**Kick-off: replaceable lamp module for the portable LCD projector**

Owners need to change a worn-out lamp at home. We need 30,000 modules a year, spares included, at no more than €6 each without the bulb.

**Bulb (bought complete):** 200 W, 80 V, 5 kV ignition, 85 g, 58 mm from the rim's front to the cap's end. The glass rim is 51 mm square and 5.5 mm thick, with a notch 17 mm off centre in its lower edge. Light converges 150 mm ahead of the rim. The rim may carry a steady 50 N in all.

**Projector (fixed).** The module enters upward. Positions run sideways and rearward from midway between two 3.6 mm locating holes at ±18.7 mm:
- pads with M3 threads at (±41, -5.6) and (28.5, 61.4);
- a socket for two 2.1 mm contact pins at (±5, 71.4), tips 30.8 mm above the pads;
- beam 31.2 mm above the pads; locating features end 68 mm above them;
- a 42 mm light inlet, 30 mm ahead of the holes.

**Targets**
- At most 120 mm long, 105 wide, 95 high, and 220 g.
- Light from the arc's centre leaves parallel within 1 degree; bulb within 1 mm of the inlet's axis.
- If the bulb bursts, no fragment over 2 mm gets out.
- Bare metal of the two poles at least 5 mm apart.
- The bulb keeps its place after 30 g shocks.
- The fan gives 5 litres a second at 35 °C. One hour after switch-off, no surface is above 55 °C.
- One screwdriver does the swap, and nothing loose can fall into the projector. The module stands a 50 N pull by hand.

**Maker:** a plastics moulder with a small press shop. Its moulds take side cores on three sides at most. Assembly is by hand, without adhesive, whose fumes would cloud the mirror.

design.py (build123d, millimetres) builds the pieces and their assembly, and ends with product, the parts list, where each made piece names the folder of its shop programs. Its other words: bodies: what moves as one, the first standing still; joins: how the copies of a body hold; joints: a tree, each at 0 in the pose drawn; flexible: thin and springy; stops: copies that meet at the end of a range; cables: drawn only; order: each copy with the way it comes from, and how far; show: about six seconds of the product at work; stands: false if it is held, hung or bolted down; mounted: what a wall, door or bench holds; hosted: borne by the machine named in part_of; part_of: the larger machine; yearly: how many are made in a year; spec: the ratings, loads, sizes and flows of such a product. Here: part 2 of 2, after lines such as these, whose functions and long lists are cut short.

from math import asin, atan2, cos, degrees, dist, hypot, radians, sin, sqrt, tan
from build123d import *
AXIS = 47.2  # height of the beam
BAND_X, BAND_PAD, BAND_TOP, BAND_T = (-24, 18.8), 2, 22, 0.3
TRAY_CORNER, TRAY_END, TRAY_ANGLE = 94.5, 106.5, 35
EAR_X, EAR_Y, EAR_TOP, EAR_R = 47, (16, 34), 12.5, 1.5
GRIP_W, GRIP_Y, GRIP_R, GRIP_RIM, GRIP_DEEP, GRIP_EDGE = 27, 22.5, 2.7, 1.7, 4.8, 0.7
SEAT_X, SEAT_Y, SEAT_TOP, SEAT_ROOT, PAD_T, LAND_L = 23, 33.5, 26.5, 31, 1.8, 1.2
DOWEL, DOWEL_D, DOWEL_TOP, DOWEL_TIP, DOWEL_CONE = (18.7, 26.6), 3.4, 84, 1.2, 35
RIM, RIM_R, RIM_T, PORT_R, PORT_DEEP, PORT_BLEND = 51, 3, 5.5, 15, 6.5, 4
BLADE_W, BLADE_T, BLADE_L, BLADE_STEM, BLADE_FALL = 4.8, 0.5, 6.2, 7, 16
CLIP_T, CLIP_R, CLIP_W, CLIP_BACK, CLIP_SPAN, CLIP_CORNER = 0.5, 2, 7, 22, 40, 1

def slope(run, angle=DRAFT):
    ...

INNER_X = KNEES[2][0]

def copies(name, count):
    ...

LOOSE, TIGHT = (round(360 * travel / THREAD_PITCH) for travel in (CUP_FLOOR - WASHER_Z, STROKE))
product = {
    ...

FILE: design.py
    "order": [
        {"put": ["Housing-1"]},
        {"put": copies("Captive screw", 3), "from": [0, 0, -1], "travel": 20},
        {"put": copies("Retaining washer", 3), "from": [0, 0, 1], "travel": 75},
        {"put": ["Vent screen-1"], "path": [[SEAT_X - INNER_X - 1, 0, 0], [0, 0, 60]]},
        {"put": ["Vent screen-2"], "path": [[INNER_X + 1 - SEAT_X, 0, 0], [0, 0, 60]]},
        {"put": ["Window-1"], "from": [0, 0, 1], "travel": 60},
        # The leads are crimped first, and go on the bulb and into the plug at the bench
        {"group": "bulb", "steps": [
            {"put": ["Reflector-1", "Burner-1", "Return wire-1", "Bulb cap-1", *copies("Bulb terminal", 2)]},
            *({"put": copies(name, 2), "from": [1, 0, -slope(1, BLADE_FALL)], "travel": 10} for name in ("Receptacle", "Sleeve"))]},
        {"group": "plug", "steps": [{"put": ["Plug shell-1"]}, {"put": copies("Contact pin", 2), "from": [0, 0, -1], "travel": 25}]},
        {"put": ["@bulb"], "from": [0, 0, 1], "travel": 70},
        {"put": copies("Bulb clip", 2), "from": [0, 0, 1], "travel": 60},
        {"put": ["@plug"], "from": [0, 0, 1], "travel": 50},
        {"put": copies("Plug screw", 2), "from": [0, 0, 1], "travel": 45},
        {"put": ["Cover-1"], "from": [0, 0, 1], "travel": 25},
        {"put": copies("Cover screw", 2), "from": [0, 0, 1], "travel": 15}],

    "show": [{"move": {f"fasten {k}": TIGHT for k in (1, 2, 3)}, "seconds": 2.5}, {"light": True, "seconds": 2.5},
             {"light": False, "seconds": 0.3}, {"move": {f"fasten {k}": LOOSE for k in (1, 2, 3)}, "seconds": 1.5}],
    # 80 V is the running voltage; ignition takes 5 kV. Driver, fuse, fan and door switch are the projector's
    # It burns only behind the lamp door, in 5 litres of fan air a second or more, and cools for an hour before it is touched
    "spec": {"volts": 80, "watts": 200, "size": [2 * EAR_X, TRAY_END + 2 * BAND_T, DOWEL_TOP], "grams": 185, "mates": [["Captive screw-1", "M3"]],
             "loads": [{"on": "Housing-1", "newtons": 50, "way": [0, 0, -1], "at": [0, GRIP_Y + 2, GRIP_RIM]}],
             # From the slot behind one screen, through both ports and over the burner, to that behind the other
             "flows": [{"of": "air", "in": [SEAT_X + CLIP_W / 2, SEAT_Y + RIM_T / 2, AXIS], "out": [-SEAT_X - CLIP_W / 2, SEAT_Y + RIM_T / 2, AXIS], "bore": 4}]},
}
